A distributor of boxed goods moves loaded EUR pallets between a receiving lane and low racking, in two shifts. It wants a driverless pallet stacker that finds its way by laser, takes a pallet from the floor, carries it and sets it down on a rack beam. People on foot share the aisles.

The floor is level concrete, indoors and dry, at 5 to 35 °C. The floor under each rack place is empty or holds one pallet in the middle. Reflectors for navigation already hang on the walls, from 2,100 to 2,500 mm above the floor. Trucks change floors in a goods lift.

The distributor's own mechanics look after the trucks and pay for the spares. They have hand tools and a workshop crane. They want parts that any supplier stocks, quick access to the battery and drives, and no fluid on the floor. The truck must charge without help, and still be chargeable by hand when flat. Only the mechanics may be able to reach moving parts inside.

It is a middle-priced product, 120 a year. The maker is a steel fabricator with a small machine shop. It has no deburring machine, and no budget for moulds or press dies.

| Need | Target or limit |
|---|---|
| Load | 1,500 kg, centred 600 mm from the fork heel |
| Pallet | 800 x 1,200 mm, EN 13698-1, entered at the short end, 100 mm high entry |
| Highest place, fork top | 1,400 mm |
| Full load, floor to highest place | 16 s |
| Travel speed | 1.2 m/s |
| Width | 1,250 mm |
| Height, for doorways | 2,600 mm |
| Turning radius | 1,550 mm |
| Mass without load | 1,000 kg |
| Full loads handled at the top place | 100,000 in ten years |
| Driving between charges | 2.5 h |
| Safety of people | EN ISO 3691-4 |

## Design

## What the load asks for

I count on 800 kg for the truck and 170 kg for the carriage with its forks, both estimates. The lift then carries (1,500 + 170) x 9.81 = 16.4 kN. Laden, the truck weighs 2,300 kg. At 2.5 % rolling resistance it needs 564 N to keep moving.

## Keeping a 1,500 kg pallet from tipping the truck

| Layout | Result |
|---|---|
| Counterweight, wheels 150 mm from the fork heel | 1,500 x 0.75 = 1,125 kg·m. Even with its weight centred 1 m from that axle, the truck needs 1,125 kg: over the limit |
| Support arms under the forks | The 70 mm deep fork leaves 30 mm of the 100 mm entry for arm, roller and clearance |
| Legs beside the pallet | Chosen: 900 mm between the legs leaves 50 mm on each side |

The leg wheels pivot 1,085 mm behind the drive wheel, and the load centre lies 125 mm inside them. The legs' noses taper at 14° to guide a pallet in.

The load puts 1,500 x 960 / 1,085 = 1,327 kg on the two legs. With the truck's share I estimate 765 kg per leg. A stock 85 mm roller carries 600 kg, so one per leg fails. Two on a rocking bogie carry about 383 kg each. At its slimmest loaded section each leg has two plates 12 x 100 mm: 7.5 kN x 500 mm / 40,000 mm³ = 94 MPa, without counting the cover.

## A lift that hangs from the top

| Lift | Result |
|---|---|
| Ram with 2:1 chains | 33 kN over 758 mm; adds pump, hoses and oil |
| Ball screw standing on its foot | Buckles at about 18 kN with the nut at the top, against 16.4 kN |
| Ball screw hanging from the mast head | Chosen: always in tension |

The 32 x 10 screw needs 16.4 kN x 10 mm / (2π x 0.9) = 29 N·m. Through a 5:1 bevel gearbox at 95 % that is 6.1 N·m. The motor gives 7 N·m, the gearbox is rated at 60 N·m on its output, and 3,000 rpm lifts at 100 mm/s. Holding the load asks 4.5 N·m of a 16 N·m brake.

The screw hangs from steep-angle taper bearings, and a ball bearing that floats in its housing steadies the foot. The core of the M25 thread under the lock nut sees about 39 MPa. At 47.1 kN rating the screw lasts (47.1 / 16.4)³ = 23.7 million turns, or about 156,000 laden full strokes.

The carriage only rests on the nut, through a ring crowned both ways. The screw therefore cannot push the forks down on an obstacle, and a slack switch stops the lowering. A safety nut sits under the ball nut.

A single-stage mast is enough: the fork top goes from 85 to 1,600 mm at the stops, and the carriage stays below the navigation scanner. The lower switch trips about 12 mm above the buffers, where the forks would have only 3 mm to spare in a pallet. It must slow the lift, not end it.

## Mast, carriage and forks

The load centre is 710 mm behind the mast's middle, and the rollers stand 410 mm apart. The load presses each of the four with 14.7 x 710 / 410 / 2 = 12.7 kN. The carriage adds roughly 0.5 kN, and the rollers are rated at 17 kN. Above the bulkhead each 120 x 45 mm channel, 15 mm thick, bends at about 70 MPa.

Each fork is a 160 x 70 mm box of 6 mm steel with a 12 mm web inside. At the heel, 7.36 kN x 600 mm over about 63,000 mm³ gives 70 MPa nominal. The weld toes see more, an estimated 200 MPa, so the heel weld gets a ground toe.

## One wheel that drives and steers

A motor that turns with the wheel would twist its cables at every turn. I stand it upright and still, with its pinion on the steering axis. The gearbox and wheel turn below it on a crossed roller bearing.

| Axis | Needed | Available |
|---|---|---|
| Traction | 564 N x 0.115 m = 65 N·m | 4.8 x 24 x 0.94 = 108 N·m; 320 peak |
| Steering | about 66 N·m of tyre scrub, at 7.6 kN, friction 0.6 and 58 mm of flat tread | 40 x 5 x 0.96 = 190 N·m; 380 peak |

The 230 mm wheel at 700°/s gives 1.4 m/s. Steering switches trip at 90° and hard stops stand at 100°. At 90° the truck turns about the middle between its bogies. Two sprung castors steady the front.

## What a fabricator can build 120 times

Laser cutting, bending and welding need no dies made for the part. On the chassis, tapped and reamed holes that must line up are finished after welding.

| Pieces | Material | Process |
|---|---|---|
| Chassis, leg and mast plates | S355 | Laser-cut, welded, then drilled |
| Mast channels | S355 | Sawn from rolled section |
| Carriage frame, 40 mm | S355 | Flame-cut |
| Forks | S355 | Laser-cut, pressed, welded |
| Cabinet, hood and mast screen, 2 mm | DC01 | Laser-cut; cabinet and hood bent or rolled, welded |
| Posts; small brackets | S235 | Sawn tube; laser-cut, bent |
| Bearing housings, spacer, axles, pins | C45 | Turned |
| Steering gears | 42CrMo4 | Turned, hobbed; pinion hardened |
| Electrics backplate, 8 mm | Aluminium 5052 | Laser-cut, tapped |
| Charging contacts and carrier | Copper; phenolic laminate | Laser-cut; milled |

Without a deburring machine, small pieces are tumbled and the edges of large ones ground by hand.

Motors, gearboxes, screw, bearings, wheels, battery, controllers and sensors are bought. The screw's ends are machined to order, so that spare has to be kept in store. A spare traction or lift motor must come with its pinion pressed on, as hand tools won't do it.

## Supply, people and cables

A 24 V, 200 Ah battery holds 4.8 kWh. Continuous laden driving takes about 1.2 kW with the controls, so 80 % of the charge lasts some 3.2 h. At 60 A that takes 2.7 h to put back, so the pauses for it in two shifts must be worked out with the buyer. Two copper strips at the front meet the charger and stay dead until its voltage is read. A socket behind the door takes a hand charger.

Stop buttons and two forward-looking safety scanners act on two channels. They take the torque off all drives and open both brakes' circuits. No safety scanner watches the fork side, so speed there is held to 0.3 m/s. Even that slowly the truck can crush someone against a rack, so before release the fork side needs safety scanners that see past a carried pallet, stop all drives and allow 1.2 m/s forks first. Where they can stand, and which fields they watch with and without a pallet, has still to be worked out. The navigation scanner stands on the left post, with its head from 2,297 to 2,342 mm, among the reflectors.

The lift motor's leads climb inside the right post, those of the two upper scanners and the carriage inside the left. An energy chain feeds the carriage.

## Putting it together and getting back in

1. Weld the chassis, legs and mast; drill and paint.
2. Fit bogies, castors and the wired backplate.
3. Stack the drive on a bench, bring it in from the front and lower it into the deck.
4. Lower the carriage and screw into the mast, then fit the head shelf, bearing housing and lift motor.
5. Fit battery, posts, upper scanners, hood and mast screen.
6. Slide the cabinet on from the front, plug it in through the door, then plug in the side sensors and fit them.

For a battery or drive change, the handset's cord is unplugged, the side sensors come off and are unplugged, six cabinet screws come out, one plug is pulled and the cabinet slides off. Each side sensor has its plug just behind it, 10 mm thick to pass the cabinet's 16 mm hole. Without it the lead would have to be undone at terminals some 280 mm above the door opening. The lift drive sits under the hood, which six screws hold. Four leads pass through the hood, and need plugs there that aren't in the model yet. The door over the steering gears locks by key. Above the cabinet a hand could reach the screw and the moving carriage through the 280 mm between the mast channels, so a fixed steel screen on six screws closes the mast's front up to the top tie, and the hood closes it above that. The mechanics take the screen off to grease the ball nut. The fork side has to stay open for the carriage, so the scanners there must watch the mast too, and stop the lift before a hand reaches the screw. The bulkhead's lower window, 200 x 150 mm, also lets a hand through from there to the drive wheel, and must be closed.

## Against the brief

| Target | Verdict |
|---|---|
| 1,500 kg at 600 mm | Met by calculation; fork heel welds to be tested |
| EUR pallet | Met: fork top 85 mm on the buffers, 50 mm beside each leg |
| Pallet under a rack place | Straddled with 50 mm on each side; the legs need more than 1,117 mm between its neighbours, which the buyer has to confirm |
| 1,400 mm place | Met: about 1,585 mm at the upper switch |
| 16 s lift | Met: 1,315 mm at 100 mm/s is 13.2 s, plus ramps |
| 1.2 m/s | Met with the cabinet in front and the forks low: 1.4 m/s; missed forks first: 0.3 m/s |
| Width 1,250 mm | Met: 1,117 mm over the bogie pins' screws |
| Height 2,600 mm | Met: 2,342 mm |
| Turning radius 1,550 mm | Met: 1,365 mm, over the beacon |
| Mass 1,000 kg | 800 kg estimated; to be weighed |
| 100,000 loads | Screw about 156,000; fork welds an estimated 350,000; mast rollers to be tested |
| 2.5 h driving | 3.2 h estimated; to be tested |
| EN ISO 3691-4 | Missed until the fork side has its scanners and the bulkhead's lower window is closed; then to be tested |
| Goods lift | Not shown: with a pallet the truck is 1,840 mm long and weighs 2,300 kg; the car's size, rating and sill gap must be asked of the buyer |
| 5 to 35 °C | Heat in the closed cabinet at 35 °C still to be worked out |
| No fluid on the floor | No hydraulics; the wheel gearbox's oil bath relies on lip seals, to be run and checked for leaks |
| Middle price | Not costed; to be done before release |

The model still lacks the fork side's safety scanners, a cover for the bulkhead's lower window and the plugs at the hood. I accept these weak spots, except where a change is named:

- The lift motor has only 13 % of torque in hand.
- Driving forks first is slow until the fork side has its scanners.
- Edge grinding costs labour on every truck.
- The head shelf is dowelled to its own mast, so a spare must be reamed in place.
- The carriage leaves the mast upward and needs over 2 m of crane lift.
- The forks clear the floor by 15 mm when down.
- The castors' share of the load depends on their springs and has to be measured.

design.py (build123d, millimetres) builds the pieces and their assembly, and ends with product, the parts list, where each made piece names the folder of its shop programs. Its other words: bodies: what moves as one, the first standing still; joins: how the copies of a body hold; joints: a tree, each at 0 in the pose drawn; stops: copies that meet at the end of a range; couples: gears, screws, belts and cables; rolls: how it runs on the floor; cables: drawn only; order: each copy with the way it comes from, and how far; show: about six seconds of the product at work; along: threaded on before the wire is fixed; carries: the load of its use; yearly: how many are made in a year; spec: the ratings, loads, sizes and flows of such a product; drives: what moves each axis; tools: tool points with their payload; unit: two parts of one bought reducer or screw; tolerances: datums, sizes and fits that matter, by piece. Part 1 of 5:

FILE: design.py
"""Driverless laser-guided straddle stacker for 1,500 kg: one steered drive wheel, a ball screw lift, forks toward +y."""

import functools
import math

from build123d import *


SIDES = (-1, 1)
CLEAR = {3: 3.4, 4: 4.5, 5: 5.5, 6: 6.6, 8: 9, 10: 11, 12: 13.5, 16: 17.5}  # clearance holes, ISO 273 medium
PITCH = {3: 0.5, 4: 0.7, 5: 0.8, 6: 1, 8: 1.25, 10: 1.5, 12: 1.75, 16: 2}
SINK = {d: 2.24 * d for d in (5, 6)}  # countersinks for ISO 10642
LEAD_IN = 0.5  # chamfer at bores, spigots and shaft ends
EDGE_BREAK = 0.3  # cut edges that a hand meets are ground back so far at 45 degrees, or tumbled on small pieces; they are drawn square
PRESS = 0.03  # a seat that grips a pin or a bearing is so much under it
DOWEL_D, DOWEL_L = 6, 24  # ISO 2338
DOWEL_GRIP, DOWEL_SLIP = DOWEL_D - PRESS, DOWEL_D + PRESS


def pair(x, *rest):
    """A place and its mirror image across the first coordinate."""
    return [(s * x, *rest) for s in SIDES]


def grid(u, v, centre=(0, 0)):
    return [(centre[0] + a * u / 2, centre[1] + b * v / 2) for a in SIDES for b in SIDES]


def polar(r, angle):
    return r * math.cos(math.radians(angle)), r * math.sin(math.radians(angle))


def ring_of(pcd, count, start=0):
    return [polar(pcd / 2, start + 360 * k / count) for k in range(count)]


# Cabinet
SKIN, SKIN_BEND = 2, 2  # sheet of all covers, and its inside bend radius
CAB_W, CAB_D, CAB_H, CAB_R = 720, 500, 1200, 70
BROW, CONSOLE_BEND = 900, 10  # the console rises from the brow at 45 degrees
SKIRT_Z, FRONT_SKIRT_Z, SKIRT_Y = 30, 100, 74
DOOR_W, DOOR_H, DOOR_Z, DOOR_GAP, DOOR_LIP = 461, 534, 548, 2.5, 15
HINGE_X, HINGE_Y, HINGE_ZS = 224.5, 7, (380, 716)
LATCH_X, LATCH_Z = -190, 528
JAMB_L, SEAL_W, SEAL_T, SEAL_GAP = 240, 10, 5, 3.5  # the latch draws the door's edge into a foam strip, as far as this gap
LATCH_REACH = DOOR_LIP + SEAL_GAP + SKIN  # to the tongue, which bears on the jamb
DOOR_SWING, CHECK_R, CHECK_W, CHECK_T = 90, 170, 26, 4  # the check arm meets the stiffener over the door, so far from the hinge
RIB_L, RIB_W, RIB_X, RIB_Z = 550, 24, HINGE_X + 40, 846  # the stiffeners against the hinges' leaves and over the door
POCKET_X, POCKET_W, POCKET_TOP, POCKET_D = 60, 370, 262, 27
PAD_W, PAD_H, PAD_T, PAD_Z = 285, 128, 6, 177
PAD_HOLES = grid(261, 104)
STRIP_L, STRIP_W, STRIP_T, STRIP_PITCH, STRIP_SCREWS = 186, 26, 8, 74, 100
STRIP_HOLES = grid(STRIP_SCREWS, STRIP_PITCH)
LUG_L, LUG_T, LUG_WASHER = 24, 2, 1.5  # on each strip's right screw: bush, ring terminal, spring washer and nut
NECK_D, NECK_HOLE, NECK_L, COLLAR_D, COLLAR_T = 12, 12.5, PAD_T + 0.1, 18, 6  # the bush is longer than the insulator is thick, so that only metal is clamped
SLOT_X, SLOT_W, SLOT_TOP = -160, 20, 180
HATCH_W, HATCH_H, HATCH_UP, HATCH_GAP = 322, 158, 237, 1.5  # UP: along the slope from the brow
HATCH_STUDS = grid(296, 110)
PANEL_W, PANEL_H, PANEL_T = 224, 122, 8
PANEL_BODY, PANEL_SCREWS = (190, 90, 42), grid(210, 108)
SCREEN_X, SCREEN_W, SCREEN_H = 28, 128, 100
SOCKET_AT, STATUS_AT, PLUG_L = (-56, -42), (-76, 36), 42
STOP_X, STOP_UP, STOP_HOLE = 298, 243, 22.3
PLATE_W, PLATE_H, PLATE_T, PLATE_Y, PLATE_Z = 180, 56, 0.8, 403, 1153  # rating plate
CAB_SCREWS = [(125, 178), (478, 415)]  # y, z in each side
CAB_TOP_SCREWS = pair(250, 394)
CAB_UNDER = CAB_H - SKIN
CAB_GAP, CAB_HOLE, SPACER_PAD = 3, 9, 18  # the shell stands off the chassis on pads, chosen from 1 to 5 to suit it, and floats on its screws
FEELER_Y, FEELER_Z, FEELER_L, FEELER_H, FEELER_OUT, FEELER_SCREWS = 134, 139, 116, 40, 38, 72  # side sensors
FEELER_PLUG_D, FEELER_PLUG_L = 10, 34  # behind each side sensor; it passes the cabinet's hole
SIDE_SCREWS = CAB_SCREWS + [(FEELER_Y + s * FEELER_SCREWS / 2, FEELER_Z) for s in SIDES]

# Chassis
BULK_Y, BULK_T, FRAME_Z = 385, 20, 30
SIDE_T, SIDE_Y = 15, 80
BULK_W, BULK_TOP = CAB_W - 2 * (SKIN + CAB_GAP + SIDE_T), CAB_UNDER - CAB_GAP
DECK_W, DECK_Y, DECK_Z, DECK_T = 700, 45, 325, 20
DECK_TOP = DECK_Z + DECK_T
DECK_HOLE, DECK_CABLES, DECK_CABLES_D = 290, (288, 200), 50
CASTOR_X, CASTOR_Y, CASTOR_H, CASTOR_D, CASTOR_TRAIL, CASTOR_HOLES = 250, 292, 175, 100, 35, grid(80, 60)
CASTOR_SHELF = (190, 235, 15)  # its inner edge, front edge and thickness
BUSHES, BUSH_D = pair(245, 870), 44
WIRE_HOLE, WIRE_HOLE_D = (290, 410), 22
FOOT_T = 20

# Outriggers and straddle legs
TRACK_W = 1100  # 900 between the legs leave 50 beside a EUR pallet to EN 13698-1
RIG_Y, RIG_D, RIG_TOP, RIG_T = 450, 75, 385, 15
GUARD_X, GUARD_W, GUARD_Z, GUARD_H, GUARD_D, GUARD_T = 397, 68, 280, 200, 32, 2.5
GUARD_HOLES = grid(36, 152)
LEG_T, LEG_GAP, LEG_SOLE, LEG_TOP, LEG_END, LEG_KNEE = 12, 76, 18, 130, 1420, (560, 800)
LEG_W = LEG_GAP + 2 * LEG_T
LEG_X = (TRACK_W - LEG_W) / 2
LEG_COVER_T, LEG_LAND = 6, 6  # the cover lies under the plates' edges, which leaves a land for the fillet welds
TOE_L, TOE_ANGLE = 90, 14  # the leg's nose, which steers a pallet into the lane
ROLLER_D, ROLLER_W, ROLLER_PITCH, AXLE_D, AXLE_SCREW = 85, 50, 120, 20, 10  # a set screw from below holds each end of an axle
BOGIE_Y, BOGIE_GAP, ROCKER_T, ROCKER_RIM, ROCKER_TOP, ROCKER_R = 1300, 52, 10, 24, 66, 8  # two rockers share a leg's load between its rollers
ROCKER_EAR = (ROLLER_PITCH / 2 + ROCKER_RIM - ROCKER_R, ROCKER_TOP - ROCKER_R)  # the middle of the corner that stops on the leg's cover
BOGIE_SWING = math.degrees(math.asin((LEG_TOP - LEG_LAND - LEG_COVER_T - ROLLER_D / 2 - ROCKER_R) / math.hypot(*ROCKER_EAR)) - math.atan2(*ROCKER_EAR[::-1]))
PIVOT_HEAD, PIVOT_SCREWS, PIVOT_BUSH, PIVOT_WALL = (48, 5), pair(18, 0), 23, 1.5  # the pin is held from outside and ends flush inside

# Mast, posts and head
MAST_Y, MAST_W, MAST_TOP = 465, 370, 2168
CHANNEL_W, CHANNEL_H, CHANNEL_T = 120, 45, 15
MAST_FRONT, MAST_Z = MAST_Y - CHANNEL_W / 2, FRAME_Z + FOOT_T
TIE_Z, TIE_TOP, TIE_T = 1770, 1967, 25
TIE_FRONT = MAST_FRONT - TIE_T
MAST_SCREEN = (CAB_H + 5, TIE_Z - 2)  # the fixed sheet that keeps hands from the screw, between cabinet and top tie
MAST_SCREEN_SCREWS = [at for z in (1230, 1486, 1742) for at in pair(175, z)]  # in the channels' webs, clear of the rollers' track
POST_W, POST_D, POST_T, POST_R, POST_Y = 120, 80, 3, 9, 448
POST_X = (MAST_W + POST_W) / 2
POST_Z, POST_TOP, NAV_Z, NAV_PLATE_T = 940, 2170, 2285, 6
LAMP_ZS, AERIAL_Z = (1775, 1865), 1957
POST_SCREW_ZS, POST_WINDOWS = (985, 1160, LAMP_ZS[1]), (2040, 2095)
POST_WINDOW_X, POST_WINDOW_D, POST_ACCESS = 222, 30, 20
NAV_D, NAV_H, NAV_HOLES = 82, 57, grid(86, 54)
HOOD_W, NOSE_Y, NOSE_W, NOSE_R = 510, 60, 160, 70  # NOSE_W: between the corners that the radius rounds off
HOOD_SCREWS = pair(93, 360)
LID_SCREWS = grid(320, CHANNEL_W - CHANNEL_T, (0, MAST_Y))
HOOD_CABLES, HOOD_HOLE = (0, 322), 18
BEACON_Y, BEACON_Z, BEACON_D, BEACON_H, BEACON_SCREWS = -8, 2128, 114, 170, 50
BRACKET_T, BRACKET_W, BRACKET_ZS = 4, 70, (2040, 2090)
SPOT_Z, SPOT_W, SPOT_H, SPOT_TILT, YOKE_T = 2056, 132, 84, 15, 3
NOSE_CABLE = (20, 1992)
SCANNER_W, SCANNER_H, SCANNER_BACK, SCANNER_AXIS = 104, 76, 28, -25
TILT, TILT_Y, TILT_Z, TILT_ARM = 32, 290, 1845, 26  # the curtain scanner, its pivot and its clamp screw's radius
CHEEK_T, CHEEK_X, CHEEK_ZS, CHEEK_WASHER = 3, 72, (1845, 1913), 1.6
TIE_SCREW = (100, 1895)  # it closes a spare tapped hole beside the scanner
FLOOR_SCANNER, HANGER_T = (-182, 92, 132), 8
HANDSET_Z, HANDSET_W, HANDSET_H, HANDSET_D, HOLDER_OFF = 1535, 90, 126, 40, 14
HOOK_W, HOOK_Z = 50, 55  # the handset's hook lies in a notch of its holder
HOLDER_HOLES, HOLDER_T, RIVET_HOLE, RIVET_HEAD = pair(28, 1459), 2.5, 7, 1  # on two rivet nuts

# Drive and steering
DRIVE_Y, WHEEL_D, WHEEL_W, WHEEL_BOLTS = 215, 230, 70, ring_of(80, 5, 90)
LAYSHAFT_X, HELICAL_RATIO, BEVEL_RATIO = 66, 5, 4.8
MODULE, GEAR_TEETH, PINION_TEETH, BACKLASH = 3, 90, 18, 0.12
PINION_X = MODULE * (GEAR_TEETH + PINION_TEETH) / 2
GEAR_Z, GEAR_T, GEAR_SEAT, GEAR_RELIEF, GEAR_RELIEF_D, GEAR_BORE = 283, 25, 22, 20, 188, 60
GEAR_BOLTS = ring_of(130, 6, 30)
PINION_T, PINION_BORE, KEY_W, KEY_L, KEY_SHAFT, KEY_HUB = 30, 20, 6, 25, 3.5, 2.8  # keys to DIN 6885
PINION_Z, WASHER_T = GEAR_Z - 2, 3
SLEW_BORE, SLEW_D, SLEW_T, SLEW_SPLIT, SLEW_SINK = 115, 240, 28, 178, 8.6
SLEW_INNER, SLEW_PCD = ring_of(139, 12), 217
SLEW_OUTER = ring_of(SLEW_PCD, 12)
SLEW_Z = GEAR_Z + GEAR_SEAT
SPACER_D, SPACER_BORE, SPIGOT = 160, 90, 5
SPIGOT_PLAY = 0.02  # the spacer's two spigots centre the motor's pinion in the gearbox
SPACER_T = DECK_TOP - SLEW_Z - SLEW_T
BED_X, BED_D, BED_T, BED_BOLTS = (-175, 225), 300, 20, grid(300, 250)  # the drive plate
BED_TOP = DECK_TOP + BED_T
BED_SINK, GEAR_SINK = (14, 9), (17.5, 11)  # counterbores: diameter and depth
MOTOR_PILOT, MOTOR_BOLTS, MOTOR_H = 110, ring_of(180, 4, 45), 240
REDUCER_PILOT, REDUCER_BOLTS = 60, grid(70, 70)
TRACTION_END, LIFT_END = (28, -60, -30), (22, -19.5, -4)  # the motors' shaft ends, from their flanges: diameter, tip, and the shoulder that the gearbox's pinion is pressed to
TRACTION_SHAFT, TRACTION_HUB, TRACTION_FLAT = 35, 40, 12  # the shaft that carries the overhung pinion, the pinion's hub, and their flat from the axis
BRAKE = (128, 95, 48)  # on traction and lift motor alike: diameter, disc and height
STEER, STEER_TRIP, PIN_D = 100, 90, 10  # the switches trip at a right angle, the pins stand beyond
DOG_D, DOG_H, DOG_SPIGOT, DOG_BORE, DOG_SINK = 22, 19, (13.9, 9), 8.5, (14, 8)
PIN_ANGLE = 180 - STEER - 2 * math.degrees(math.asin((PIN_D + DOG_D) / 2 / SLEW_PCD))
STEER_PINS = [polar(SLEW_PCD / 2, s * PIN_ANGLE) for s in SIDES]
STEER_SWITCHES = [polar(SLEW_PCD / 2, s * (180 - STEER_TRIP - math.degrees(DOG_D / SLEW_PCD))) for s in SIDES]

# Lift
SCREW_Y, SCREW_D, LEAD = 463, 32, 10
BALL_PCD, BALL_GROOVE, SCREW_TURNS = 33.2, 6.4, 181
CHAIN_X, CHAIN_W, CHAIN_D, CHAIN_PITCH, CHAIN_TOP = -82, 40, 22, 34, 1790
CHAIN_STILL, CHAIN_END_Z, CHAIN_END_SCREWS = 26, 240, pair(8, 0)  # so many links hang still at every height; its moving end on the carriage
STROKE, NUT_Z, NUT_D, NUT_L, NUT_FLANGE = 1515, 290, 50, 78, 12
NUT_BOLTS = [polar(32.5, a) for a in (45, 90, 135, 225, 270, 315)]
NUT_RIM, NUT_FLATS, NIPPLE_ANGLE = 80, 62, 247.5  # the flange and its grease nipple
CATCH_L, CATCH_FLANGE = 40, 10  # the safety nut, held under the ball nut by the same screws
JOURNAL, DRIVE_END, LIFT_RATIO = 25, 20, 5
TAPER_D, TAPER_T, TAPER_CUP, TAPER_GAP = 62, 18.25, 13, 10  # 31305, whose steep cup takes the hanging load
SHELF_T, SHELF_Y, SHELF_W, SHELF_BOLTS = 25, 345, 140, pair(35, TIE_FRONT + TIE_T / 2) + pair(85, TIE_FRONT + TIE_T / 2)
SHELF_TOP, SHELF_DOWELS = TIE_TOP + SHELF_T, pair(60, TIE_FRONT + TIE_T / 2)
HOUSING_D, HOUSING_L, HOUSING_FLANGE, HOUSING_LIP, HOUSING_MOUTH, HOUSING_SEAT = 80, 82, 120, 12, 70, 54
HOUSING_BOLTS = ring_of(100, 4, 45)
CUP_Z = SHELF_TOP - HOUSING_SEAT
BOX_W, BOX_H, BOX_AXIS, BOX_FLANGE, LIFT_BOLTS = 100, 130, 71, 65, ring_of(145, 4, 45)
BOX_Z = SHELF_TOP + HOUSING_LIP
LIFT_KEY_Z = BOX_Z + 35
CUP_D, CUP_H, CUP_FLANGE, CUP_LIP, CUP_BOLTS = 66, 30, 100, 10, ring_of(84, 4, 45)  # foot housing
CUP_DOWELS = pair(42, 0)
BALL_D, BALL_T, SCREW_Z = 52, 15, 78  # 6205, and where the thread begins
SWITCH_X, SWITCH_L, SWITCH_GAP = 40, 45, 2
SWITCH_ZS = (NUT_Z + 12, NUT_Z + STROKE + 12)
WIRE_X, WIRE_Y, WIRE_Z = 260, 503, 620  # draw-wire encoder and its anchor

# Carriage and forks
BACK_W, BACK_TOP, BACK_Y, BACK_T = 660, 650, 535, 40
BACK_NOTCH, BACK_WINDOWS = (105, 92), [((-300, -155), (260, 595)), ((-90, 90), (410, 595)), ((155, 300), (260, 595))]
HEEL_Y = BACK_Y + BACK_T
FORK_L, FORK_W, FORK_H, FORK_T, FORK_BEND, FORK_TOP, FORK_X = 1150, 160, 70, 6, 14, 85, 200  # for a EUR pallet
FORK_Z = FORK_TOP - FORK_H
TIP_L, TIP_W, TIP_BEND, WEB_L, WEB_T = 130, 70, 10, 960, 12
CARRIER_X, CARRIER_T, CARRIER_Y, CARRIER_Z, CARRIER_TOP = 121, 20, 420, 70, 600
GUIDE_ZS, GUIDE_D, GUIDE_W, STUD_D, END_PLATE_T = (130, 540), 89, 26, 40, 10  # combined rollers
SHIM = 1  # under each roller, chosen from 0.2 to 2 to set the side play in the welded mast
STUD_DOWEL, STUD_DOWEL_IN = -28.5, 5  # a dowel clocks each stud, so that its axial roller runs up the web
SEAT_W, SEAT_Y, SEAT_T, SEAT_BORE, GUSSET_T = 114, 416, 25, NUT_D + 6, 12  # nut bracket
GUSSET_X, SWITCH_Y = (SEAT_W - GUSSET_T) / 2, SEAT_Y - SWITCH_GAP
GIMBAL_W, GIMBAL_T, GIMBAL_BORE, CROWN = 86, 25, NUT_D + 2, 200  # the carriage only rests on the nut, on a ring that rocks both ways
NUT_PLATE_W, NUT_PLATE_T, NUT_SEAT = SEAT_W - 2 * GUSSET_T - 2, 20, NUT_D + 0.2  # it floats between the gussets, which keep the nut from turning
FLANGE_Z = NUT_Z - GIMBAL_T - NUT_PLATE_T
SLACK_X, SLACK_Y, SLACK_Z = NUT_PLATE_W / 2 + SWITCH_GAP, SCREW_Y + 32, FLANGE_Z + 13  # a switch sees the plate sink away when the forks come down on something
SLACK_RELIEF = 3  # a countersink keeps the gusset's steel back from that switch's face
PALLET_EYE_Z, EYE_L, FORK_CABLE, FORK_HOLE = 116, 60, (90, 38), 14  # the eye looks at the pallet's deck, on the floor and lifted
JUNCTION_X, JUNCTION_Z, JUNCTION_SCREWS = 82, 350, 76

# Electrics
BATTERY_X, BATTERY_Y, BATTERY_W, BATTERY_D, BATTERY_H, TRAY_T, TRAY_H = -260, 220, 154, 300, 470, 3, 30
BATTERY_TOP = DECK_TOP + TRAY_T + BATTERY_H
CLAMP_X, CLAMP_W, CLAMP_T = -308, 56, 4
CLAMP_HOLES = [(CLAMP_X + s * 14, BATTERY_TOP + 38) for s in SIDES]
BATTERY_HOLES = [(CLAMP_X - BATTERY_X, s * 100) for s in SIDES]
BACKPLATE_X, BACKPLATE_Z, BACKPLATE_T, WING = (-135, 335), (430, 1185), 8, (-335, 1030)  # its wing reaches over the battery
BACKPLATE_Y = BULK_Y - BACKPLATE_T
BACKPLATE_BOLTS = [(-120, 445), (210, 445), (-120, 1165), (320, 1165)]
EAR = 4.5  # mounting ears of the units on the backplate
POWER_Z = 780  # fuses and contactors stand over the motors and behind the door, and the drive unit lifts out under them
UNITS = {  # width, height, depth, fixing holes, places on the backplate
    "Inverter": (165, 210, 72, grid(145, 190), [(-50, 950), (122, 950)]),
    "Steering controller": (100, 150, 45, grid(80, 134), [(280, 630)]),
    "Brake chopper": (100, 110, 45, grid(80, 94), [(280, 490)]),
    "Vehicle controller": (195, 140, 50, grid(175, 124), [(-235, 1110)]),
    "Contactor": (56, 110, 58, [(0, -47), (0, 47)], [(55, POWER_Z), (130, POWER_Z), (205, POWER_Z)]),
    "Fuse": (40, 120, 36, [(0, -52), (0, 52)], [(-20, POWER_Z)]),
    "Charge fuse": (40, 120, 36, [(0, -52), (0, 52)], [(-68, POWER_Z)]),
    "Control fuse": (26, 90, 36, [(0, -38), (0, 38)], [(-112, POWER_Z + 10)]),
    "Busbar": (36, 120, 36, [(0, -52), (0, 52)], [(295, POWER_Z)]),
}
STUDS = {
    "Inverter": {"U": (-40, -68), "V": (0, -68), "W": (40, -68), "-": (-55, -20), "+": (55, -20)},
    "Steering controller": {"+": (-25, -40), "-": (25, -40)},
    "Brake chopper": {"+": (-25, 20), "-": (25, 20)},
    "Contactor": {"in": (-14, 18), "out": (14, 18)},
    "Fuse": {"in": (0, -28), "out": (0, 28)},
    "Charge fuse": {"in": (0, 28), "out": (0, -28)},
    "Control fuse": {"in": (0, 18), "out": (0, -18)},
    "Busbar": {"charge": (0, -28), "control": (0, 0), "drives": (0, 28)},
}
PLUGS = {"Inverter": [(0, 62, 70)], "Steering controller": [(0, 38, 70)], "Vehicle controller": [(-50, -34, 70), (45, -34, 70), (45, 34, 70)], "Contactor": [(0, -22, 20)]}  # place and length
BOARD_W, BOARD_H, BOARD_T, BOARD_AT, STANDOFF = 120, 90, 1.6, (273, 990), 10
BOARD_HOLES = grid(BOARD_W - 10, BOARD_H - 10)
OUTPUTS = ("Horn", "Left lamps", "Charge contactor", "Right lamps", "Beacon", "Spotlight")
BOARD_PLUGS = {"Control": (-20, 36), "Supply": (36, 36), **{name: (16 * k - 40, -36) for k, name in enumerate(OUTPUTS)}}
RAIL_L, RAIL_AT, RAIL_HOLES = 450, (105, 1115), pair(217, 0)
MODULES = {  # x, width, height, depth
    "Safety controller": (-60, 90, 110, 98), "Speed monitor": (10, 45, 110, 98), "Brake relay": (58, 45, 110, 98),
    "Converter": (112, 55, 110, 95), "Radio": (163, 40, 105, 85), "Terminal row": (247, 120, 52, 45),
}
HORN_AT, GYRO_AT = (-290, 1010), (285, 310)
FLAG_Y, FLAG_T, FLAG_FOOT, FLAG_BOLTS = 160, 6, (240, 335), [(258, 122), (317, 122)]  # a bracket turns both sockets to the door's opening
SOCKET_X, CHARGE_Z, CHARGE_D, UNIT_EARS = 180, 570, 60, pair(30, 0)
LINK_Z, LINK_W, LINK_H, LINK_D, LINK_EARS = 460, 44, 96, 50, [(0, -55), (0, 55)]  # one plug takes all the leads of the cabinet
SOCKET_SCREWS = [(SOCKET_X + u, z + v) for z, ears in ((CHARGE_Z, UNIT_EARS), (LINK_Z, LINK_EARS)) for u, v in ears]


# Features
def block(x, y, z, mode=Mode.ADD):
    """A box between the given bounds."""
    with Locations(tuple(sum(span) / 2 for span in (x, y, z))):
        Box(*(abs(b - a) for a, b in (x, y, z)), mode=mode)


def rod(axis, d, span, at=((0, 0),), mode=Mode.ADD):
    """Cylinders along an axis, each placed by its two other coordinates."""
    k = "XYZ".index(axis)
    with Locations(*[(*p[:k], sum(span) / 2, *p[k:]) for p in at]):
        Cylinder(d / 2, abs(span[1] - span[0]), rotation=((0, 90, 0), (90, 0, 0), (0, 0, 0))[k], mode=mode)


def bore(axis, d, span, at=((0, 0),)):
    rod(axis, d, span, at, Mode.SUBTRACT)


def lead_in(builder, d, axis, end=-1, size=LEAD_IN):
    """Chamfers one mouth of the bores of that diameter."""
    chamfer(builder.edges().filter_by(GeomType.CIRCLE).filter_by(lambda e: abs(2 * e.radius - d) < 0.001).group_by(axis)[end], size)


def about(size, centre=0):
    return centre - size / 2, centre + size / 2


def outline(points, plane=Plane.XY):
    """A polygon; a third number rounds that corner."""
    turns = sum(a[0] * b[1] - a[1] * b[0] for a, b in zip(points, [*points[1:], points[0]]))
    with BuildSketch() as shape:
        Polygon(*[p[:2] for p in points][:: 1 if turns > 0 else -1], align=None)
        for u, v, r in (p for p in points if len(p) > 2):
            fillet(shape.vertices().sort_by_distance((u, v, 0))[0], r)
    return plane * shape.sketch


def panel(u, v, r, plane=Plane.XY):
    """A rectangle between the given bounds, with round corners."""
    with BuildSketch() as shape:
        with Locations((sum(u) / 2, sum(v) / 2)):
            RectangleRounded(u[1] - u[0], v[1] - v[0], r)
    return plane * shape.sketch


def folded(points, t, r, plane=Plane.XY):
    """The section of a bent sheet, from its middle line, thickness and inside radius."""
    with BuildSketch() as shape:
        with BuildLine() as line:
            FilletPolyline(*points, radius=r + t / 2)
        trace(line.edges(), line_width=t)
    return plane * shape.sketch


def across(y):
    """The plane of x and z at y; what is extruded from it grows toward the front."""
    return Plane.XZ.offset(-y)


def spun(points):
    """Revolves a half section of radii and heights about z."""
    revolve(outline(points, Plane.XZ), Axis.Z)


def gear_section(teeth):
    """Involute teeth of 20 degrees, the first on +x."""
    pitch = MODULE * teeth / 2
    base, root, tip = pitch * math.cos(math.radians(20)), pitch - 1.25 * MODULE, pitch + MODULE
    involute = lambda r: math.tan(math.acos(base / r)) - math.acos(base / r)
    half = lambda r: math.degrees((math.pi * MODULE / 2 - BACKLASH) / (2 * pitch) + involute(pitch) - involute(max(r, base)))
    low = max(base, root)
    with BuildSketch() as shape:
        with BuildLine():
            for a in (360 * k / teeth for k in range(teeth)):
                for s in SIDES:
                    ThreePointArc(*[polar(r, a + s * half(r)) for r in (low, (low + tip) / 2, tip)])
                    if low > root:
                        Line(polar(root, a + s * half(low)), polar(low, a + s * half(low)))
                ThreePointArc(polar(tip, a - half(tip)), polar(tip, a), polar(tip, a + half(tip)))
                ThreePointArc(polar(root, a + half(low)), polar(root, a + 180 / teeth), polar(root, a + 360 / teeth - half(low)))
        make_face()
    return shape.sketch


# Chassis
def make_bulkhead():
    with BuildPart() as p:
        block(about(BULK_W), (0, BULK_T), (FRAME_Z, BULK_TOP))
        for u, v in ((about(200), (500, 1100)), (about(200), (90, 240)), ((-310, -220), (440, 800)), ((220, 310), (500, 800))):
            extrude(panel(u, v, 25, across(BULK_T)), BULK_T, mode=Mode.SUBTRACT)
        bore("Y", BUSH_D, (0, BULK_T), BUSHES)
        bore("Y", WIRE_HOLE_D, (0, BULK_T), [WIRE_HOLE])
        bore("Y", 8, (0, BULK_T), BACKPLATE_BOLTS + CLAMP_HOLES + [HORN_AT])
        bore("Y", 12, (0, BULK_T), [(SWITCH_X, SWITCH_ZS[0])])
        bore("Z", 6, (BULK_TOP - 14, BULK_TOP), [(x, y - BULK_Y) for x, y in CAB_TOP_SCREWS])
    return p.part


def make_deck():
    half, front, back = DECK_W / 2, DECK_Y - DRIVE_Y, BULK_Y - DRIVE_Y
    with BuildPart() as p:
        extrude(outline([(-half, front, 25), (half, front, 25), (half, back), (-half, back)]), DECK_T)
        bore("Z", DECK_HOLE, (0, DECK_T))
        bore("Z", 84, (0, DECK_T), [(PINION_X, 0)])
        bore("Z", DECK_CABLES_D, (0, DECK_T), [(DECK_CABLES[0], DECK_CABLES[1] - DRIVE_Y)])
        bore("Z", 16, (0, DECK_T), BED_BOLTS)
        bore("Z", 8, (0, DECK_T), [(x, y - DRIVE_Y) for x, y in FLAG_BOLTS])
        bore("Z", 5, (0, DECK_T), [(GYRO_AT[0] + u, GYRO_AT[1] - DRIVE_Y) for u, _ in UNIT_EARS])
    return p.part


def make_side_plate():
    top, rear = CAB_SCREWS[1][1] + 25, CAB_D - 5
    with BuildPart() as p:
        extrude(outline([(SIDE_Y, FRAME_Z + 10, 10), (RIG_Y, FRAME_Z + 10), (RIG_Y, RIG_TOP), (rear, RIG_TOP), (rear, top, 10), (BULK_Y, top, 10), (BULK_Y, DECK_Z), (SIDE_Y, DECK_Z)], Plane.YZ), SIDE_T / 2, both=True)
        bore("X", 6, about(SIDE_T), CAB_SCREWS)
        bore("X", 5, about(SIDE_T), SIDE_SCREWS[2:])
        bore("X", 16, about(SIDE_T), [(FEELER_Y, FEELER_Z)])
    return p.part


def make_castor_shelf():
    inner, front, t = CASTOR_SHELF
    with BuildPart() as p:
        u, v = (inner - CASTOR_X, BULK_W / 2 - CASTOR_X), (front - CASTOR_Y, BULK_Y - CASTOR_Y)
        extrude(outline([(u[0], v[0], 15), (u[1], v[0]), (u[1], v[1]), (u[0], v[1])]), t / 2, both=True)
        bore("Z", 8, about(t), CASTOR_HOLES)
    return p.part


def make_scanner_hanger():
    top = DECK_Z - FLOOR_SCANNER[2]
    with BuildPart() as p:
        extrude(outline([(-42, -20, 10), (42, -20, 10), (42, top), (-42, top)], across(HANGER_T)), HANGER_T)
        bore("Y", CLEAR[5], (0, HANGER_T), pair(28, 0))
    return p.part


def make_foot_plate():
    with BuildPart() as p:
        block(about(MAST_W), about(CHANNEL_W, MAST_Y - SCREW_Y), (0, FOOT_T))
        bore("Z", 6, (0, FOOT_T), CUP_BOLTS + pair(CARRIER_X, 0))
        bore("Z", DOWEL_GRIP, (0, FOOT_T), CUP_DOWELS)
    return p.part


def make_outrigger_front():
    with BuildPart() as p:
        block((MAST_W / 2, TRACK_W / 2), about(RIG_T), (FRAME_Z, RIG_TOP))
        bore("Y", 6, about(RIG_T), [(GUARD_X + u, GUARD_Z + v) for u, v in GUARD_HOLES])
    return p.part


def make_outrigger_back():
    with BuildPart() as p:
        block((MAST_W / 2, LEG_X - LEG_GAP / 2 - LEG_T), about(RIG_T), (FRAME_Z, RIG_TOP))
    return p.part


def make_outrigger_top():
    with BuildPart() as p:
        block((MAST_W / 2, LEG_X - LEG_GAP / 2 - LEG_T), about(RIG_D - 2 * RIG_T), (-LEG_T, 0))
        bore("Z", 5, (-LEG_T, 0), [(WIRE_X + s * 45, 0) for s in SIDES])
    return p.part


def make_leg_plate():
    root, low, rise = RIG_Y + RIG_T, LEG_SOLE, BOGIE_Y - ROLLER_PITCH
    with BuildPart() as p:
        extrude(outline([(root, FRAME_Z), (rise - 40, FRAME_Z), (rise, low), (LEG_END, low), (LEG_END, LEG_TOP), (LEG_KNEE[1], LEG_TOP, 40), (LEG_KNEE[0], RIG_TOP, 20), (root, RIG_TOP)], Plane.YZ), LEG_T / 2, both=True)
        bore("X", AXLE_D, about(LEG_T), [(BOGIE_Y, ROLLER_D / 2)])
        bore("X", 6, about(LEG_T), [(BOGIE_Y + u, ROLLER_D / 2) for u, _ in PIVOT_SCREWS])
    return p.part


def make_leg_cover():
    t, slope = LEG_COVER_T, math.tan(math.radians(TOE_ANGLE))
    down, end, root = LEG_LAND + t / 2, LEG_END + TOE_L - t - 3, LEG_W / 2 - t - 1
    with BuildPart() as p:
        extrude(folded([(RIG_Y + RIG_T, RIG_TOP - down), (LEG_KNEE[0] - 5, RIG_TOP - down), (LEG_KNEE[1] - 5, LEG_TOP - down), (end, LEG_TOP - down)], t, FORK_BEND, Plane.YZ), LEG_GAP / 2, both=True)
        for s in SIDES:  # its tip closes the nose
            extrude(outline([(s * root, LEG_END), (s * root, end), (s * (root - (end - LEG_END) * slope), end)]), LEG_TOP, mode=Mode.SUBTRACT)
    return p.part


def make_leg_nose():
    t = LEG_COVER_T
    du, dv = polar(t / 2, TOE_ANGLE)
    u, reach = LEG_W / 2 - du, TOE_L - t / 2
    tip = u - (reach - dv) * math.tan(math.radians(TOE_ANGLE))
    with BuildPart() as p:
        extrude(folded([(-u, dv), (-tip, reach), (tip, reach), (u, dv)], t, 8), LEG_TOP - LEG_SOLE, dir=(0, 0, 1))
    return p.part


def make_bogie_rocker():
    u, low, top, r, axles = ROLLER_PITCH / 2 + ROCKER_RIM, -ROCKER_RIM, ROCKER_TOP, ROCKER_R, pair(ROLLER_PITCH / 2, 0)
    with BuildPart() as p:
        extrude(outline([(-u, low, 18), (u, low, 18), (u, top, r), (u - 22, top, r), (28, 30, 15), (-28, 30, 15), (22 - u, top, r), (-u, top, r)], Plane.YZ), ROCKER_T / 2, both=True)
        bore("X", PIVOT_BUSH, about(ROCKER_T))
        lead_in(p, PIVOT_BUSH, Axis.X, size=PIVOT_WALL)
        bore("X", AXLE_D, about(ROCKER_T), axles)
        bore("Z", 5, (low, 0), [(0, y) for y, _ in axles])
    return p.part


def make_guard():
    t = GUARD_T
    with BuildPart() as p:
        extrude(folded([(-GUARD_W / 2 + t / 2, -GUARD_D), (-GUARD_W / 2 + t / 2, -t / 2), (GUARD_W / 2, -t / 2)], t, 3), GUARD_H / 2, both=True)
        bore("Y", CLEAR[6], (-t, 0), GUARD_HOLES)
    return p.part


@functools.cache
def make_mast_channel_right():
    length = MAST_TOP - MAST_Z
    with BuildPart() as p:
        block(about(CHANNEL_W), (0, CHANNEL_H), (0, length))
        block(about(CHANNEL_W - 2 * CHANNEL_T), (CHANNEL_T, CHANNEL_H), (0, length), Mode.SUBTRACT)
        bore("Y", 8, (0, CHANNEL_T), [(POST_Y - MAST_Y, z - MAST_Z) for z in POST_SCREW_ZS])
        bore("X", 6, (-CHANNEL_W / 2, 14 - CHANNEL_W / 2), [(MAST_W / 2 - x, z - MAST_Z) for x, z in MAST_SCREEN_SCREWS if x > 0])
        bore("Z", 6, (length - 14, length), [(y - MAST_Y, MAST_W / 2 - x) for x, y in LID_SCREWS if x > 0])
    return p.part


def make_mast_channel_left():
    right = make_mast_channel_right()
    with BuildPart() as p:
        add(mirror(right, Plane.YZ, mode=Mode.PRIVATE))
    return p.part


def make_top_tie():
    h = TIE_TOP - TIE_Z
    floor, dowels = h - DOWEL_L / 2 - 2, [(x, y - TIE_FRONT) for x, y in SHELF_DOWELS]
    with BuildPart() as p:
        block(about(MAST_W), (0, TIE_T), (0, h))
        bore("Y", 6, (0, TIE_T), [(x, z - TIE_Z) for z in CHEEK_ZS for x, in pair(CHEEK_X)] + [(CHAIN_X + u, CHAIN_TOP - TIE_Z) for u, _ in CHAIN_END_SCREWS])
        bore("Y", 4, (0, 10), [(TIE_SCREW[0], TIE_SCREW[1] - TIE_Z)])
        bore("Y", 12, (0, TIE_T), [(SWITCH_X, SWITCH_ZS[1] - TIE_Z)])
        bore("Z", 12, (h - 24, h), [(x, y - TIE_FRONT) for x, y in SHELF_BOLTS])
        bore("Z", DOWEL_GRIP, (floor, h), dowels)
        with Locations(*[(x, y, floor) for x, y in dowels]):
            Cone(0, DOWEL_GRIP / 2, 0.3 * DOWEL_D, align=(Align.CENTER, Align.CENTER, Align.MAX), mode=Mode.SUBTRACT)  # the drill's point
    return p.part


def make_battery_tray():
    t, r = TRAY_T, 3
    u, v = BATTERY_W / 2 + 1 + t / 2, BATTERY_D / 2 + 1 + t / 2
    with BuildPart() as p:
        extrude(folded([(-u, TRAY_H), (-u, t / 2), (u, t / 2), (u, TRAY_H)], t, r, Plane.XZ), v - t / 2 - r - 2, both=True)
        extrude(folded([(-v, TRAY_H), (-v, t / 2), (v, t / 2), (v, TRAY_H)], t, r, Plane.YZ), u - t / 2 - r - 2, both=True)
    return p.part


def make_battery_clamp():
    t, front = CLAMP_T, BATTERY_Y - BATTERY_D / 2 - BULK_Y
    with BuildPart() as p:
        extrude(folded([(-t / 2, 56), (-t / 2, t / 2), (front - t / 2, t / 2), (front - t / 2, -24)], t, 4, Plane.YZ), CLAMP_W / 2, both=True)
        bore("Y", CLEAR[8], (-t, 0), [(x - CLAMP_X, z - BATTERY_TOP) for x, z in CLAMP_HOLES])
        bore("Z", CLEAR[8], (0, t), [(0, BATTERY_Y + v - BULK_Y) for _, v in BATTERY_HOLES])
    return p.part


def make_roller_axle():
    r, end = AXLE_D / 2 - 0.02, BOGIE_GAP / 2 + ROCKER_T
    with BuildPart() as p:
        spun([(0, -end), (r - 1, -end), (r, 1 - end), (r, end - 1), (r - 1, end), (0, end)])
    return p.part


def make_bogie_pin():
    r, head, top, c, end = AXLE_D / 2 - 0.02, PIVOT_HEAD[0] / 2, PIVOT_HEAD[1], LEAD_IN, 0.5 - LEG_W
    with BuildPart() as p:
        spun([(0, top), (head - c, top), (head, top - c), (head, 0), (r, 0), (r, end + 1), (r - 1, end), (0, end)])
        bore("Z", CLEAR[6], (0, top), PIVOT_SCREWS)
    return p.part


# Drive and steering
def make_drive_plate():
    with BuildPart() as p:
        extrude(panel(BED_X, about(BED_D), 20), BED_T)
        bore("Z", MOTOR_PILOT, (0, BED_T))
        bore("Z", REDUCER_PILOT, (0, BED_T), [(PINION_X, 0)])
        bore("Z", CLEAR[16], (0, BED_T), BED_BOLTS)
        bore("Z", CLEAR[8], (0, BED_T), SLEW_INNER)
        bore("Z", BED_SINK[0], (BED_T - BED_SINK[1], BED_T), SLEW_INNER)
        bore("Z", 8, (0, BED_T), MOTOR_BOLTS + [(PINION_X + u, v) for u, v in REDUCER_BOLTS])
        bore("Z", PIN_D - PRESS, (0, BED_T), STEER_PINS)
        bore("Z", 12, (0, BED_T), STEER_SWITCHES)
        for d in (MOTOR_PILOT, REDUCER_PILOT, PIN_D - PRESS):
            lead_in(p, d, Axis.Z)
    return p.part


def make_spacer_ring():
    c, t, low, high, r = LEAD_IN, SPACER_T, (SLEW_BORE - SPIGOT_PLAY) / 2, (MOTOR_PILOT - SPIGOT_PLAY) / 2, SPACER_BORE / 2
    with BuildPart() as p:
        spun([(r, -SPIGOT), (low - c, -SPIGOT), (low, c - SPIGOT), (low, 0), (SPACER_D / 2, 0), (SPACER_D / 2, t), (high, t), (high, t + SPIGOT - c), (high - c, t + SPIGOT), (r, t + SPIGOT)])
        bore("Z", CLEAR[8], (0, t), SLEW_INNER)
    return p.part


def make_ring_gear():
    c, r = LEAD_IN, GEAR_BORE / 2
    with BuildPart() as p:
        extrude(gear_section(GEAR_TEETH), GEAR_T)
        revolve(outline([(0, 0), (r + c, 0), (r, c), (r, GEAR_RELIEF), (GEAR_RELIEF_D / 2, GEAR_RELIEF), (GEAR_RELIEF_D / 2, GEAR_SEAT), (SLEW_D / 2, GEAR_SEAT), (SLEW_D / 2, GEAR_T - c), (SLEW_D / 2 + c, GEAR_T), (0, GEAR_T)], Plane.XZ), Axis.Z, mode=Mode.SUBTRACT)
        bore("Z", 8, (0, GEAR_T), SLEW_OUTER)
        bore("Z", CLEAR[10], (0, GEAR_T), GEAR_BOLTS)
        bore("Z", GEAR_SINK[0], (GEAR_RELIEF - GEAR_SINK[1], GEAR_T), GEAR_BOLTS)
    return p.part


def make_pinion():
    r, c = PINION_BORE / 2, LEAD_IN
    with BuildPart() as p:
        extrude(gear_section(PINION_TEETH), PINION_T)
        revolve(outline([(0, 0), (r + c, 0), (r, c), (r, PINION_T - c), (r + c, PINION_T), (0, PINION_T)], Plane.XZ), Axis.Z, mode=Mode.SUBTRACT)
        block((0, r + KEY_HUB), about(KEY_W), (0, PINION_T), Mode.SUBTRACT)  # the broach's corner radius is left out
    return p.part


def make_pinion_washer():
    with BuildPart() as p:
        rod("Z", 30, (0, WASHER_T))
        bore("Z", CLEAR[6], (0, WASHER_T))
    return p.part


def make_steering_dog():
    c, r, hole, (spigot, neck), (sink, depth) = LEAD_IN, DOG_D / 2, DOG_BORE / 2, DOG_SPIGOT, DOG_SINK
    with BuildPart() as p:  # its spigot stands in a counterbore of the outer ring, which takes the blow
        spun([(hole, 0), (spigot / 2 - c, 0), (spigot / 2, c), (spigot / 2, neck), (r, neck), (r, DOG_H - c), (r - c, DOG_H), (sink / 2, DOG_H), (sink / 2, DOG_H - depth), (hole, DOG_H - depth)])
    return p.part


# Lift
def make_head_shelf():
    front, back, rear, ear = SHELF_Y - SCREW_Y, MAST_FRONT - SCREW_Y, MAST_Y + CHANNEL_W / 2 - SCREW_Y, 110
    with BuildPart() as p:
        extrude(outline([(-ear, front, 8), (ear, front, 8), (ear, back), (SHELF_W / 2, back), (SHELF_W / 2, rear, 15), (-SHELF_W / 2, rear, 15), (-SHELF_W / 2, back), (-ear, back)]), -SHELF_T)
        bore("Z", HOUSING_D, (-SHELF_T, 0))
        lead_in(p, HOUSING_D, Axis.Z)
        bore("Z", 8, (-SHELF_T, 0), HOUSING_BOLTS)
        bore("Z", CLEAR[12], (-SHELF_T, 0), [(x, y - SCREW_Y) for x, y in SHELF_BOLTS])
        bore("Z", 6, (-SHELF_T, 0), [(x, y - SCREW_Y) for x, y in HOOD_SCREWS])
        bore("Z", DOWEL_SLIP, (-SHELF_T, 0), [(x, y - SCREW_Y) for x, y in SHELF_DOWELS])
    return p.part


def make_shelf_gusset():
    drop = TIE_TOP - (NUT_Z + SEAT_T + STROKE)  # its foot is the lift's upper stop
    with BuildPart() as p:
        extrude(outline([(0, 0), (0, -drop), (45, -drop, 5), (110, -15, 5), (110, 0)], Plane.YZ), GUSSET_T / 2, both=True)
    return p.part


def make_top_housing():
    c, r, seat, mouth, ledge = LEAD_IN, HOUSING_D / 2 - 0.02, (TAPER_D - PRESS) / 2, HOUSING_MOUTH / 2, TAPER_D / 2 - 4
    upper = TAPER_GAP - HOUSING_SEAT
    with BuildPart() as p:
        spun([(seat + c, -HOUSING_L), (r - 1, -HOUSING_L), (r, 1 - HOUSING_L), (r, 0), (HOUSING_FLANGE / 2, 0), (HOUSING_FLANGE / 2, HOUSING_LIP), (mouth + c, HOUSING_LIP), (mouth, HOUSING_LIP - c),
              (mouth, upper + 22), (seat, upper + 18), (seat, upper), (ledge, upper), (ledge, -HOUSING_SEAT), (seat, -HOUSING_SEAT), (seat, c - HOUSING_L)])
        bore("Z", CLEAR[8], (0, HOUSING_LIP), HOUSING_BOLTS)
    return p.part


def make_foot_housing():
    c, seat = LEAD_IN, BALL_D / 2
    with BuildPart() as p:
        spun([(20, 0), (CUP_FLANGE / 2, 0), (CUP_FLANGE / 2, CUP_LIP), (CUP_D / 2, CUP_LIP), (CUP_D / 2, CUP_H), (seat + c, CUP_H), (seat, CUP_H - c), (seat, CUP_LIP), (20, CUP_LIP)])
        bore("Z", CLEAR[6], (0, CUP_LIP), CUP_BOLTS)
        bore("Z", DOWEL_SLIP, (0, CUP_LIP), CUP_DOWELS)
    return p.part


# Carriage
def make_carriage_frame():
    half, (notch, arch) = BACK_W / 2, BACK_NOTCH
    with BuildPart() as p:
        extrude(outline([(-half, FORK_Z, 10), (-notch, FORK_Z), (-notch, arch, 20), (notch, arch, 20), (notch, FORK_Z), (half, FORK_Z, 10), (half, BACK_TOP, 30), (-half, BACK_TOP, 30)], across(BACK_T)), BACK_T)
        for u, v in BACK_WINDOWS:
            extrude(panel(u, v, 25, across(BACK_T)), BACK_T, mode=Mode.SUBTRACT)
        bore("Y", 18, (0, BACK_T), [(0, PALLET_EYE_Z)])
        bore("Y", 6, (0, 18), [(WIRE_X, WIRE_Z)] + [(CHAIN_X + u, CHAIN_END_Z) for u, _ in CHAIN_END_SCREWS])
        bore("Y", 5, (0, 12), [(JUNCTION_X, JUNCTION_Z + s * JUNCTION_SCREWS / 2) for s in SIDES])
    return p.part


def make_carriage_cheek():
    u = (CARRIER_Y - MAST_Y, BACK_Y - MAST_Y)
    with BuildPart() as p:
        extrude(outline([(u[0], CARRIER_Z, 25), (u[1], CARRIER_Z), (u[1], CARRIER_TOP), (u[0], CARRIER_TOP, 25)], Plane.YZ), CARRIER_T / 2, both=True)
        bore("X", STUD_D, about(CARRIER_T), [(0, z) for z in GUIDE_ZS])
        lead_in(p, STUD_D, Axis.X)
        bore("X", DOWEL_GRIP, about(CARRIER_T), [(STUD_DOWEL, z) for z in GUIDE_ZS])
    return p.part


def make_nut_bracket():
    v = (SEAT_Y - SCREW_Y, BACK_Y - SCREW_Y)
    with BuildPart() as p:
        extrude(outline([(-SEAT_W / 2, v[0], 5), (SEAT_W / 2, v[0], 5), (SEAT_W / 2, v[1]), (-SEAT_W / 2, v[1])]), SEAT_T)
        bore("Z", SEAT_BORE, (0, SEAT_T))
    return p.part


def make_nut_gusset():
    with BuildPart() as p:
        extrude(outline([(0, 0), (105, 0), (105, -70, 10), (45, -130, 10), (0, -130)], Plane.YZ), GUSSET_T / 2, both=True)
        bore("X", 12, about(GUSSET_T), [(BACK_Y - SLACK_Y, SLACK_Z - NUT_Z)])
        lead_in(p, 12, Axis.X, size=SLACK_RELIEF)
    return p.part


def make_nut_plate():
    half, cut = NUT_PLATE_W / 2, 20  # its front corners keep away from the lift's switches
    with BuildPart() as p:
        extrude(outline([(-half, half, 3), (-half, cut - half), (cut - half, -half), (half - cut, -half), (half, cut - half), (half, half, 3)]), NUT_PLATE_T)
        bore("Z", NUT_SEAT, (0, NUT_PLATE_T))
        lead_in(p, NUT_SEAT, Axis.Z, 0)
        bore("Z", 8, (0, NUT_PLATE_T), NUT_BOLTS)
    return p.part


def gimbal_plan():
    with BuildSketch() as plan:
        RegularPolygon(GIMBAL_W / 2, 8, major_radius=False, rotation=22.5)
        Circle(GIMBAL_BORE / 2, mode=Mode.SUBTRACT)
    return plan.sketch


def make_gimbal_ring():
    with BuildPart() as p:  # crowned across x on top and across y below
        extrude(gimbal_plan(), 2 * GIMBAL_T, both=True)
        rod("Y", 2 * CROWN, about(2 * GIMBAL_W), [(0, GIMBAL_T - CROWN)], Mode.INTERSECT)
        rod("X", 2 * CROWN, about(2 * GIMBAL_W), [(0, CROWN)], Mode.INTERSECT)
    return p.part


def fork_plan(*side):
    """The flat of a fork seen from above: one side as far as the shoulder, from which it tapers to the tip."""
    side = [*side, (TIP_W / 2, FORK_L, 15)]
    return outline(side + [(-u, *rest) for u, *rest in reversed(side)])


def make_fork():
    t, u, flat = FORK_T, (FORK_W - FORK_T) / 2, FORK_W / 2 - FORK_T - FORK_BEND
    with BuildPart() as p:
        extrude(folded([(-u, -FORK_H), (-u, -t / 2), (u, -t / 2), (u, -FORK_H)], t, FORK_BEND, Plane.XZ), -(FORK_L - TIP_L))
        extrude(fork_plan((flat - t, 0), (flat - t, FORK_L - TIP_L + 8), (u - 3, FORK_L - TIP_L + 8, 3)), -t)
        bore("X", FORK_HOLE, about(FORK_W), [(FORK_CABLE[0], FORK_CABLE[1] - FORK_TOP)])
    return p.part


def make_fork_sole():
    with BuildPart() as p:
        extrude(fork_plan((FORK_W / 2 - FORK_T, 0), (FORK_W / 2 - FORK_T, FORK_L - TIP_L)), FORK_T)
        extrude(panel(about(46), (FORK_L - 110, FORK_L - 14), 10), FORK_T, mode=Mode.SUBTRACT)  # to reach the sensor's nut and plug
    return p.part


def make_fork_web():
    h = FORK_H - 2 * FORK_T
    with BuildPart() as p:
        extrude(outline([(0, 0), (0, -h), (WEB_L - 100, -h), (WEB_L, -15, 5), (WEB_L, 0)], Plane.YZ), WEB_T / 2, both=True)
    return p.part


def make_roller_end_plate():
    with BuildPart() as p:
        rod("Z", STUD_D + 16, (0, END_PLATE_T))
        bore("Z", CLEAR[16], (0, END_PLATE_T))
    return p.part

def make_fork_nose():
    t, h = FORK_T, FORK_H - 2 * FORK_T
    u, tip = FORK_W / 2 - 1.5 * t - 2, TIP_W / 2 - t / 2 - 1
    with BuildPart() as p:
        extrude(folded([(-u, 4 - TIP_L), (-tip, -t / 2), (tip, -t / 2), (u, 4 - TIP_L)], t, TIP_BEND), h / 2, both=True)
        bore("Y", 18, (-t, 0))
    return p.part


# Cabinet
def make_cabinet_wall():
    half, under = CAB_W / 2, SKIN * math.sqrt(2)
    with BuildPart() as form:
        extrude(outline([(-half, 0, CAB_R), (half, 0, CAB_R), (half, CAB_D), (-half, CAB_D)]), CAB_H)
        extrude(outline([(-10, SKIRT_Z), (CAB_D, SKIRT_Z), (CAB_D, CAB_UNDER), (CAB_UNDER - BROW + under, CAB_UNDER, CONSOLE_BEND), (-10, BROW - under - 10)], Plane.YZ), CAB_W, both=True, mode=Mode.INTERSECT)
    walls = [Solid.thicken(f, -SKIN) for f in form.faces() if abs(f.normal_at().Z) < 0.01 and f.normal_at().Y < 0.01]
    with BuildPart() as p:
        add(walls)
        block(about(CAB_W + 2), (-1, SKIRT_Y), (0, FRONT_SKIRT_Z), Mode.SUBTRACT)
        block(about(CAB_W + 2), (RIG_Y - 4, CAB_D), (0, RIG_TOP + 2), Mode.SUBTRACT)
        block(about(POCKET_W, POCKET_X), (-1, SKIN + 1), (0, POCKET_TOP), Mode.SUBTRACT)
        extrude(panel(about(DOOR_W + 2 * DOOR_GAP), about(DOOR_H + 2 * DOOR_GAP, DOOR_Z), 2, across(SKIN)), SKIN, mode=Mode.SUBTRACT)
        extrude(panel(about(SLOT_W, SLOT_X), (0, SLOT_TOP), 6, across(SKIN)), SKIN, mode=Mode.SUBTRACT)
        bore("X", CAB_HOLE, about(CAB_W), SIDE_SCREWS)
        bore("X", 16, about(CAB_W), [(FEELER_Y, FEELER_Z)])
    return p.part


SLOPE = Plane((0, 0, BROW), (1, 0, 0), (0, -1, 1))  # the console's face: y runs up the slope


def make_console():
    t, half, root = SKIN, CAB_W / 2, math.sqrt(2)
    lip = (-t / 2 / root, BROW - t * root + t / 2 / root)
    with BuildSketch() as corners:
        with Locations(*pair(half - CAB_R / 2 + 1, -t + CAB_R * root / 2 - 1)):
            Rectangle(CAB_R + 2, CAB_R * root + 2)
        with Locations(*pair(half - CAB_R, -t + CAB_R * root)):
            Ellipse(CAB_R, CAB_R * root, mode=Mode.SUBTRACT)
    with BuildPart() as p:
        extrude(folded([lip, (lip[0] + CAB_H - t / 2 - lip[1], CAB_H - t / 2), (CAB_D, CAB_H - t / 2)], t, CONSOLE_BEND, Plane.YZ), half, both=True)
        extrude(SLOPE * corners.sketch, 2 * t, both=True, mode=Mode.SUBTRACT)
        extrude(panel(about(HATCH_W + 2 * HATCH_GAP), about(HATCH_H + 2 * HATCH_GAP, HATCH_UP), 4, SLOPE), -t, mode=Mode.SUBTRACT)
        with Locations(*[SLOPE.location * Pos(x, up, -t / 2) for x, up in pair(STOP_X, STOP_UP)]):
            Cylinder(STOP_HOLE / 2, t, mode=Mode.SUBTRACT)
        extrude(panel(about(MAST_W + 2 * POST_W + 4), (MAST_FRONT - 1, CAB_D + 20), 2, Plane.XY.offset(CAB_H)), -t, mode=Mode.SUBTRACT)
        bore("Z", CAB_HOLE, (CAB_UNDER, CAB_H), CAB_TOP_SCREWS)
    return p.part


def make_hatch_frame():
    with BuildPart() as p:
        extrude(panel(about(HATCH_W + 36), about(HATCH_H + 36), 6), -SKIN)
        extrude(panel(about(PANEL_W + 40), about(PANEL_H + 12), 6), -SKIN, mode=Mode.SUBTRACT)
        bore("Z", CLEAR[4], (-SKIN, 0), HATCH_STUDS)
    return p.part


def make_hatch():
    with BuildPart() as p:
        extrude(panel(about(HATCH_W), about(HATCH_H), 3), -SKIN)
        extrude(panel(about(PANEL_BODY[0] + 2), about(PANEL_BODY[1] + 2), 2), -SKIN, mode=Mode.SUBTRACT)
        bore("Z", CLEAR[4], (-SKIN, 0), PANEL_SCREWS)
        bore("Z", 4, (-SKIN, 0), HATCH_STUDS)
    return p.part


def make_charge_pocket():
    t, r, u = SKIN, SKIN_BEND, (POCKET_W + SKIN) / 2
    back, low, top = POCKET_D + t / 2, FRONT_SKIRT_Z - PAD_Z, POCKET_TOP - PAD_Z
    with BuildPart() as p:
        extrude(folded([(-u, t), (-u, back), (u, back), (u, t)], t, r, Plane.XY.offset(low)), top - low - r - 1, dir=(0, 0, 1))
        extrude(folded([(back, low), (back, top + t / 2), (t, top + t / 2)], t, r, Plane.YZ), POCKET_W / 2 - r - 1, both=True)
        bore("Y", CLEAR[5], about(t, back), PAD_HOLES)
        bore("Y", 32, about(t, back), STRIP_HOLES)  # 7 mm of air round what is live
    return p.part
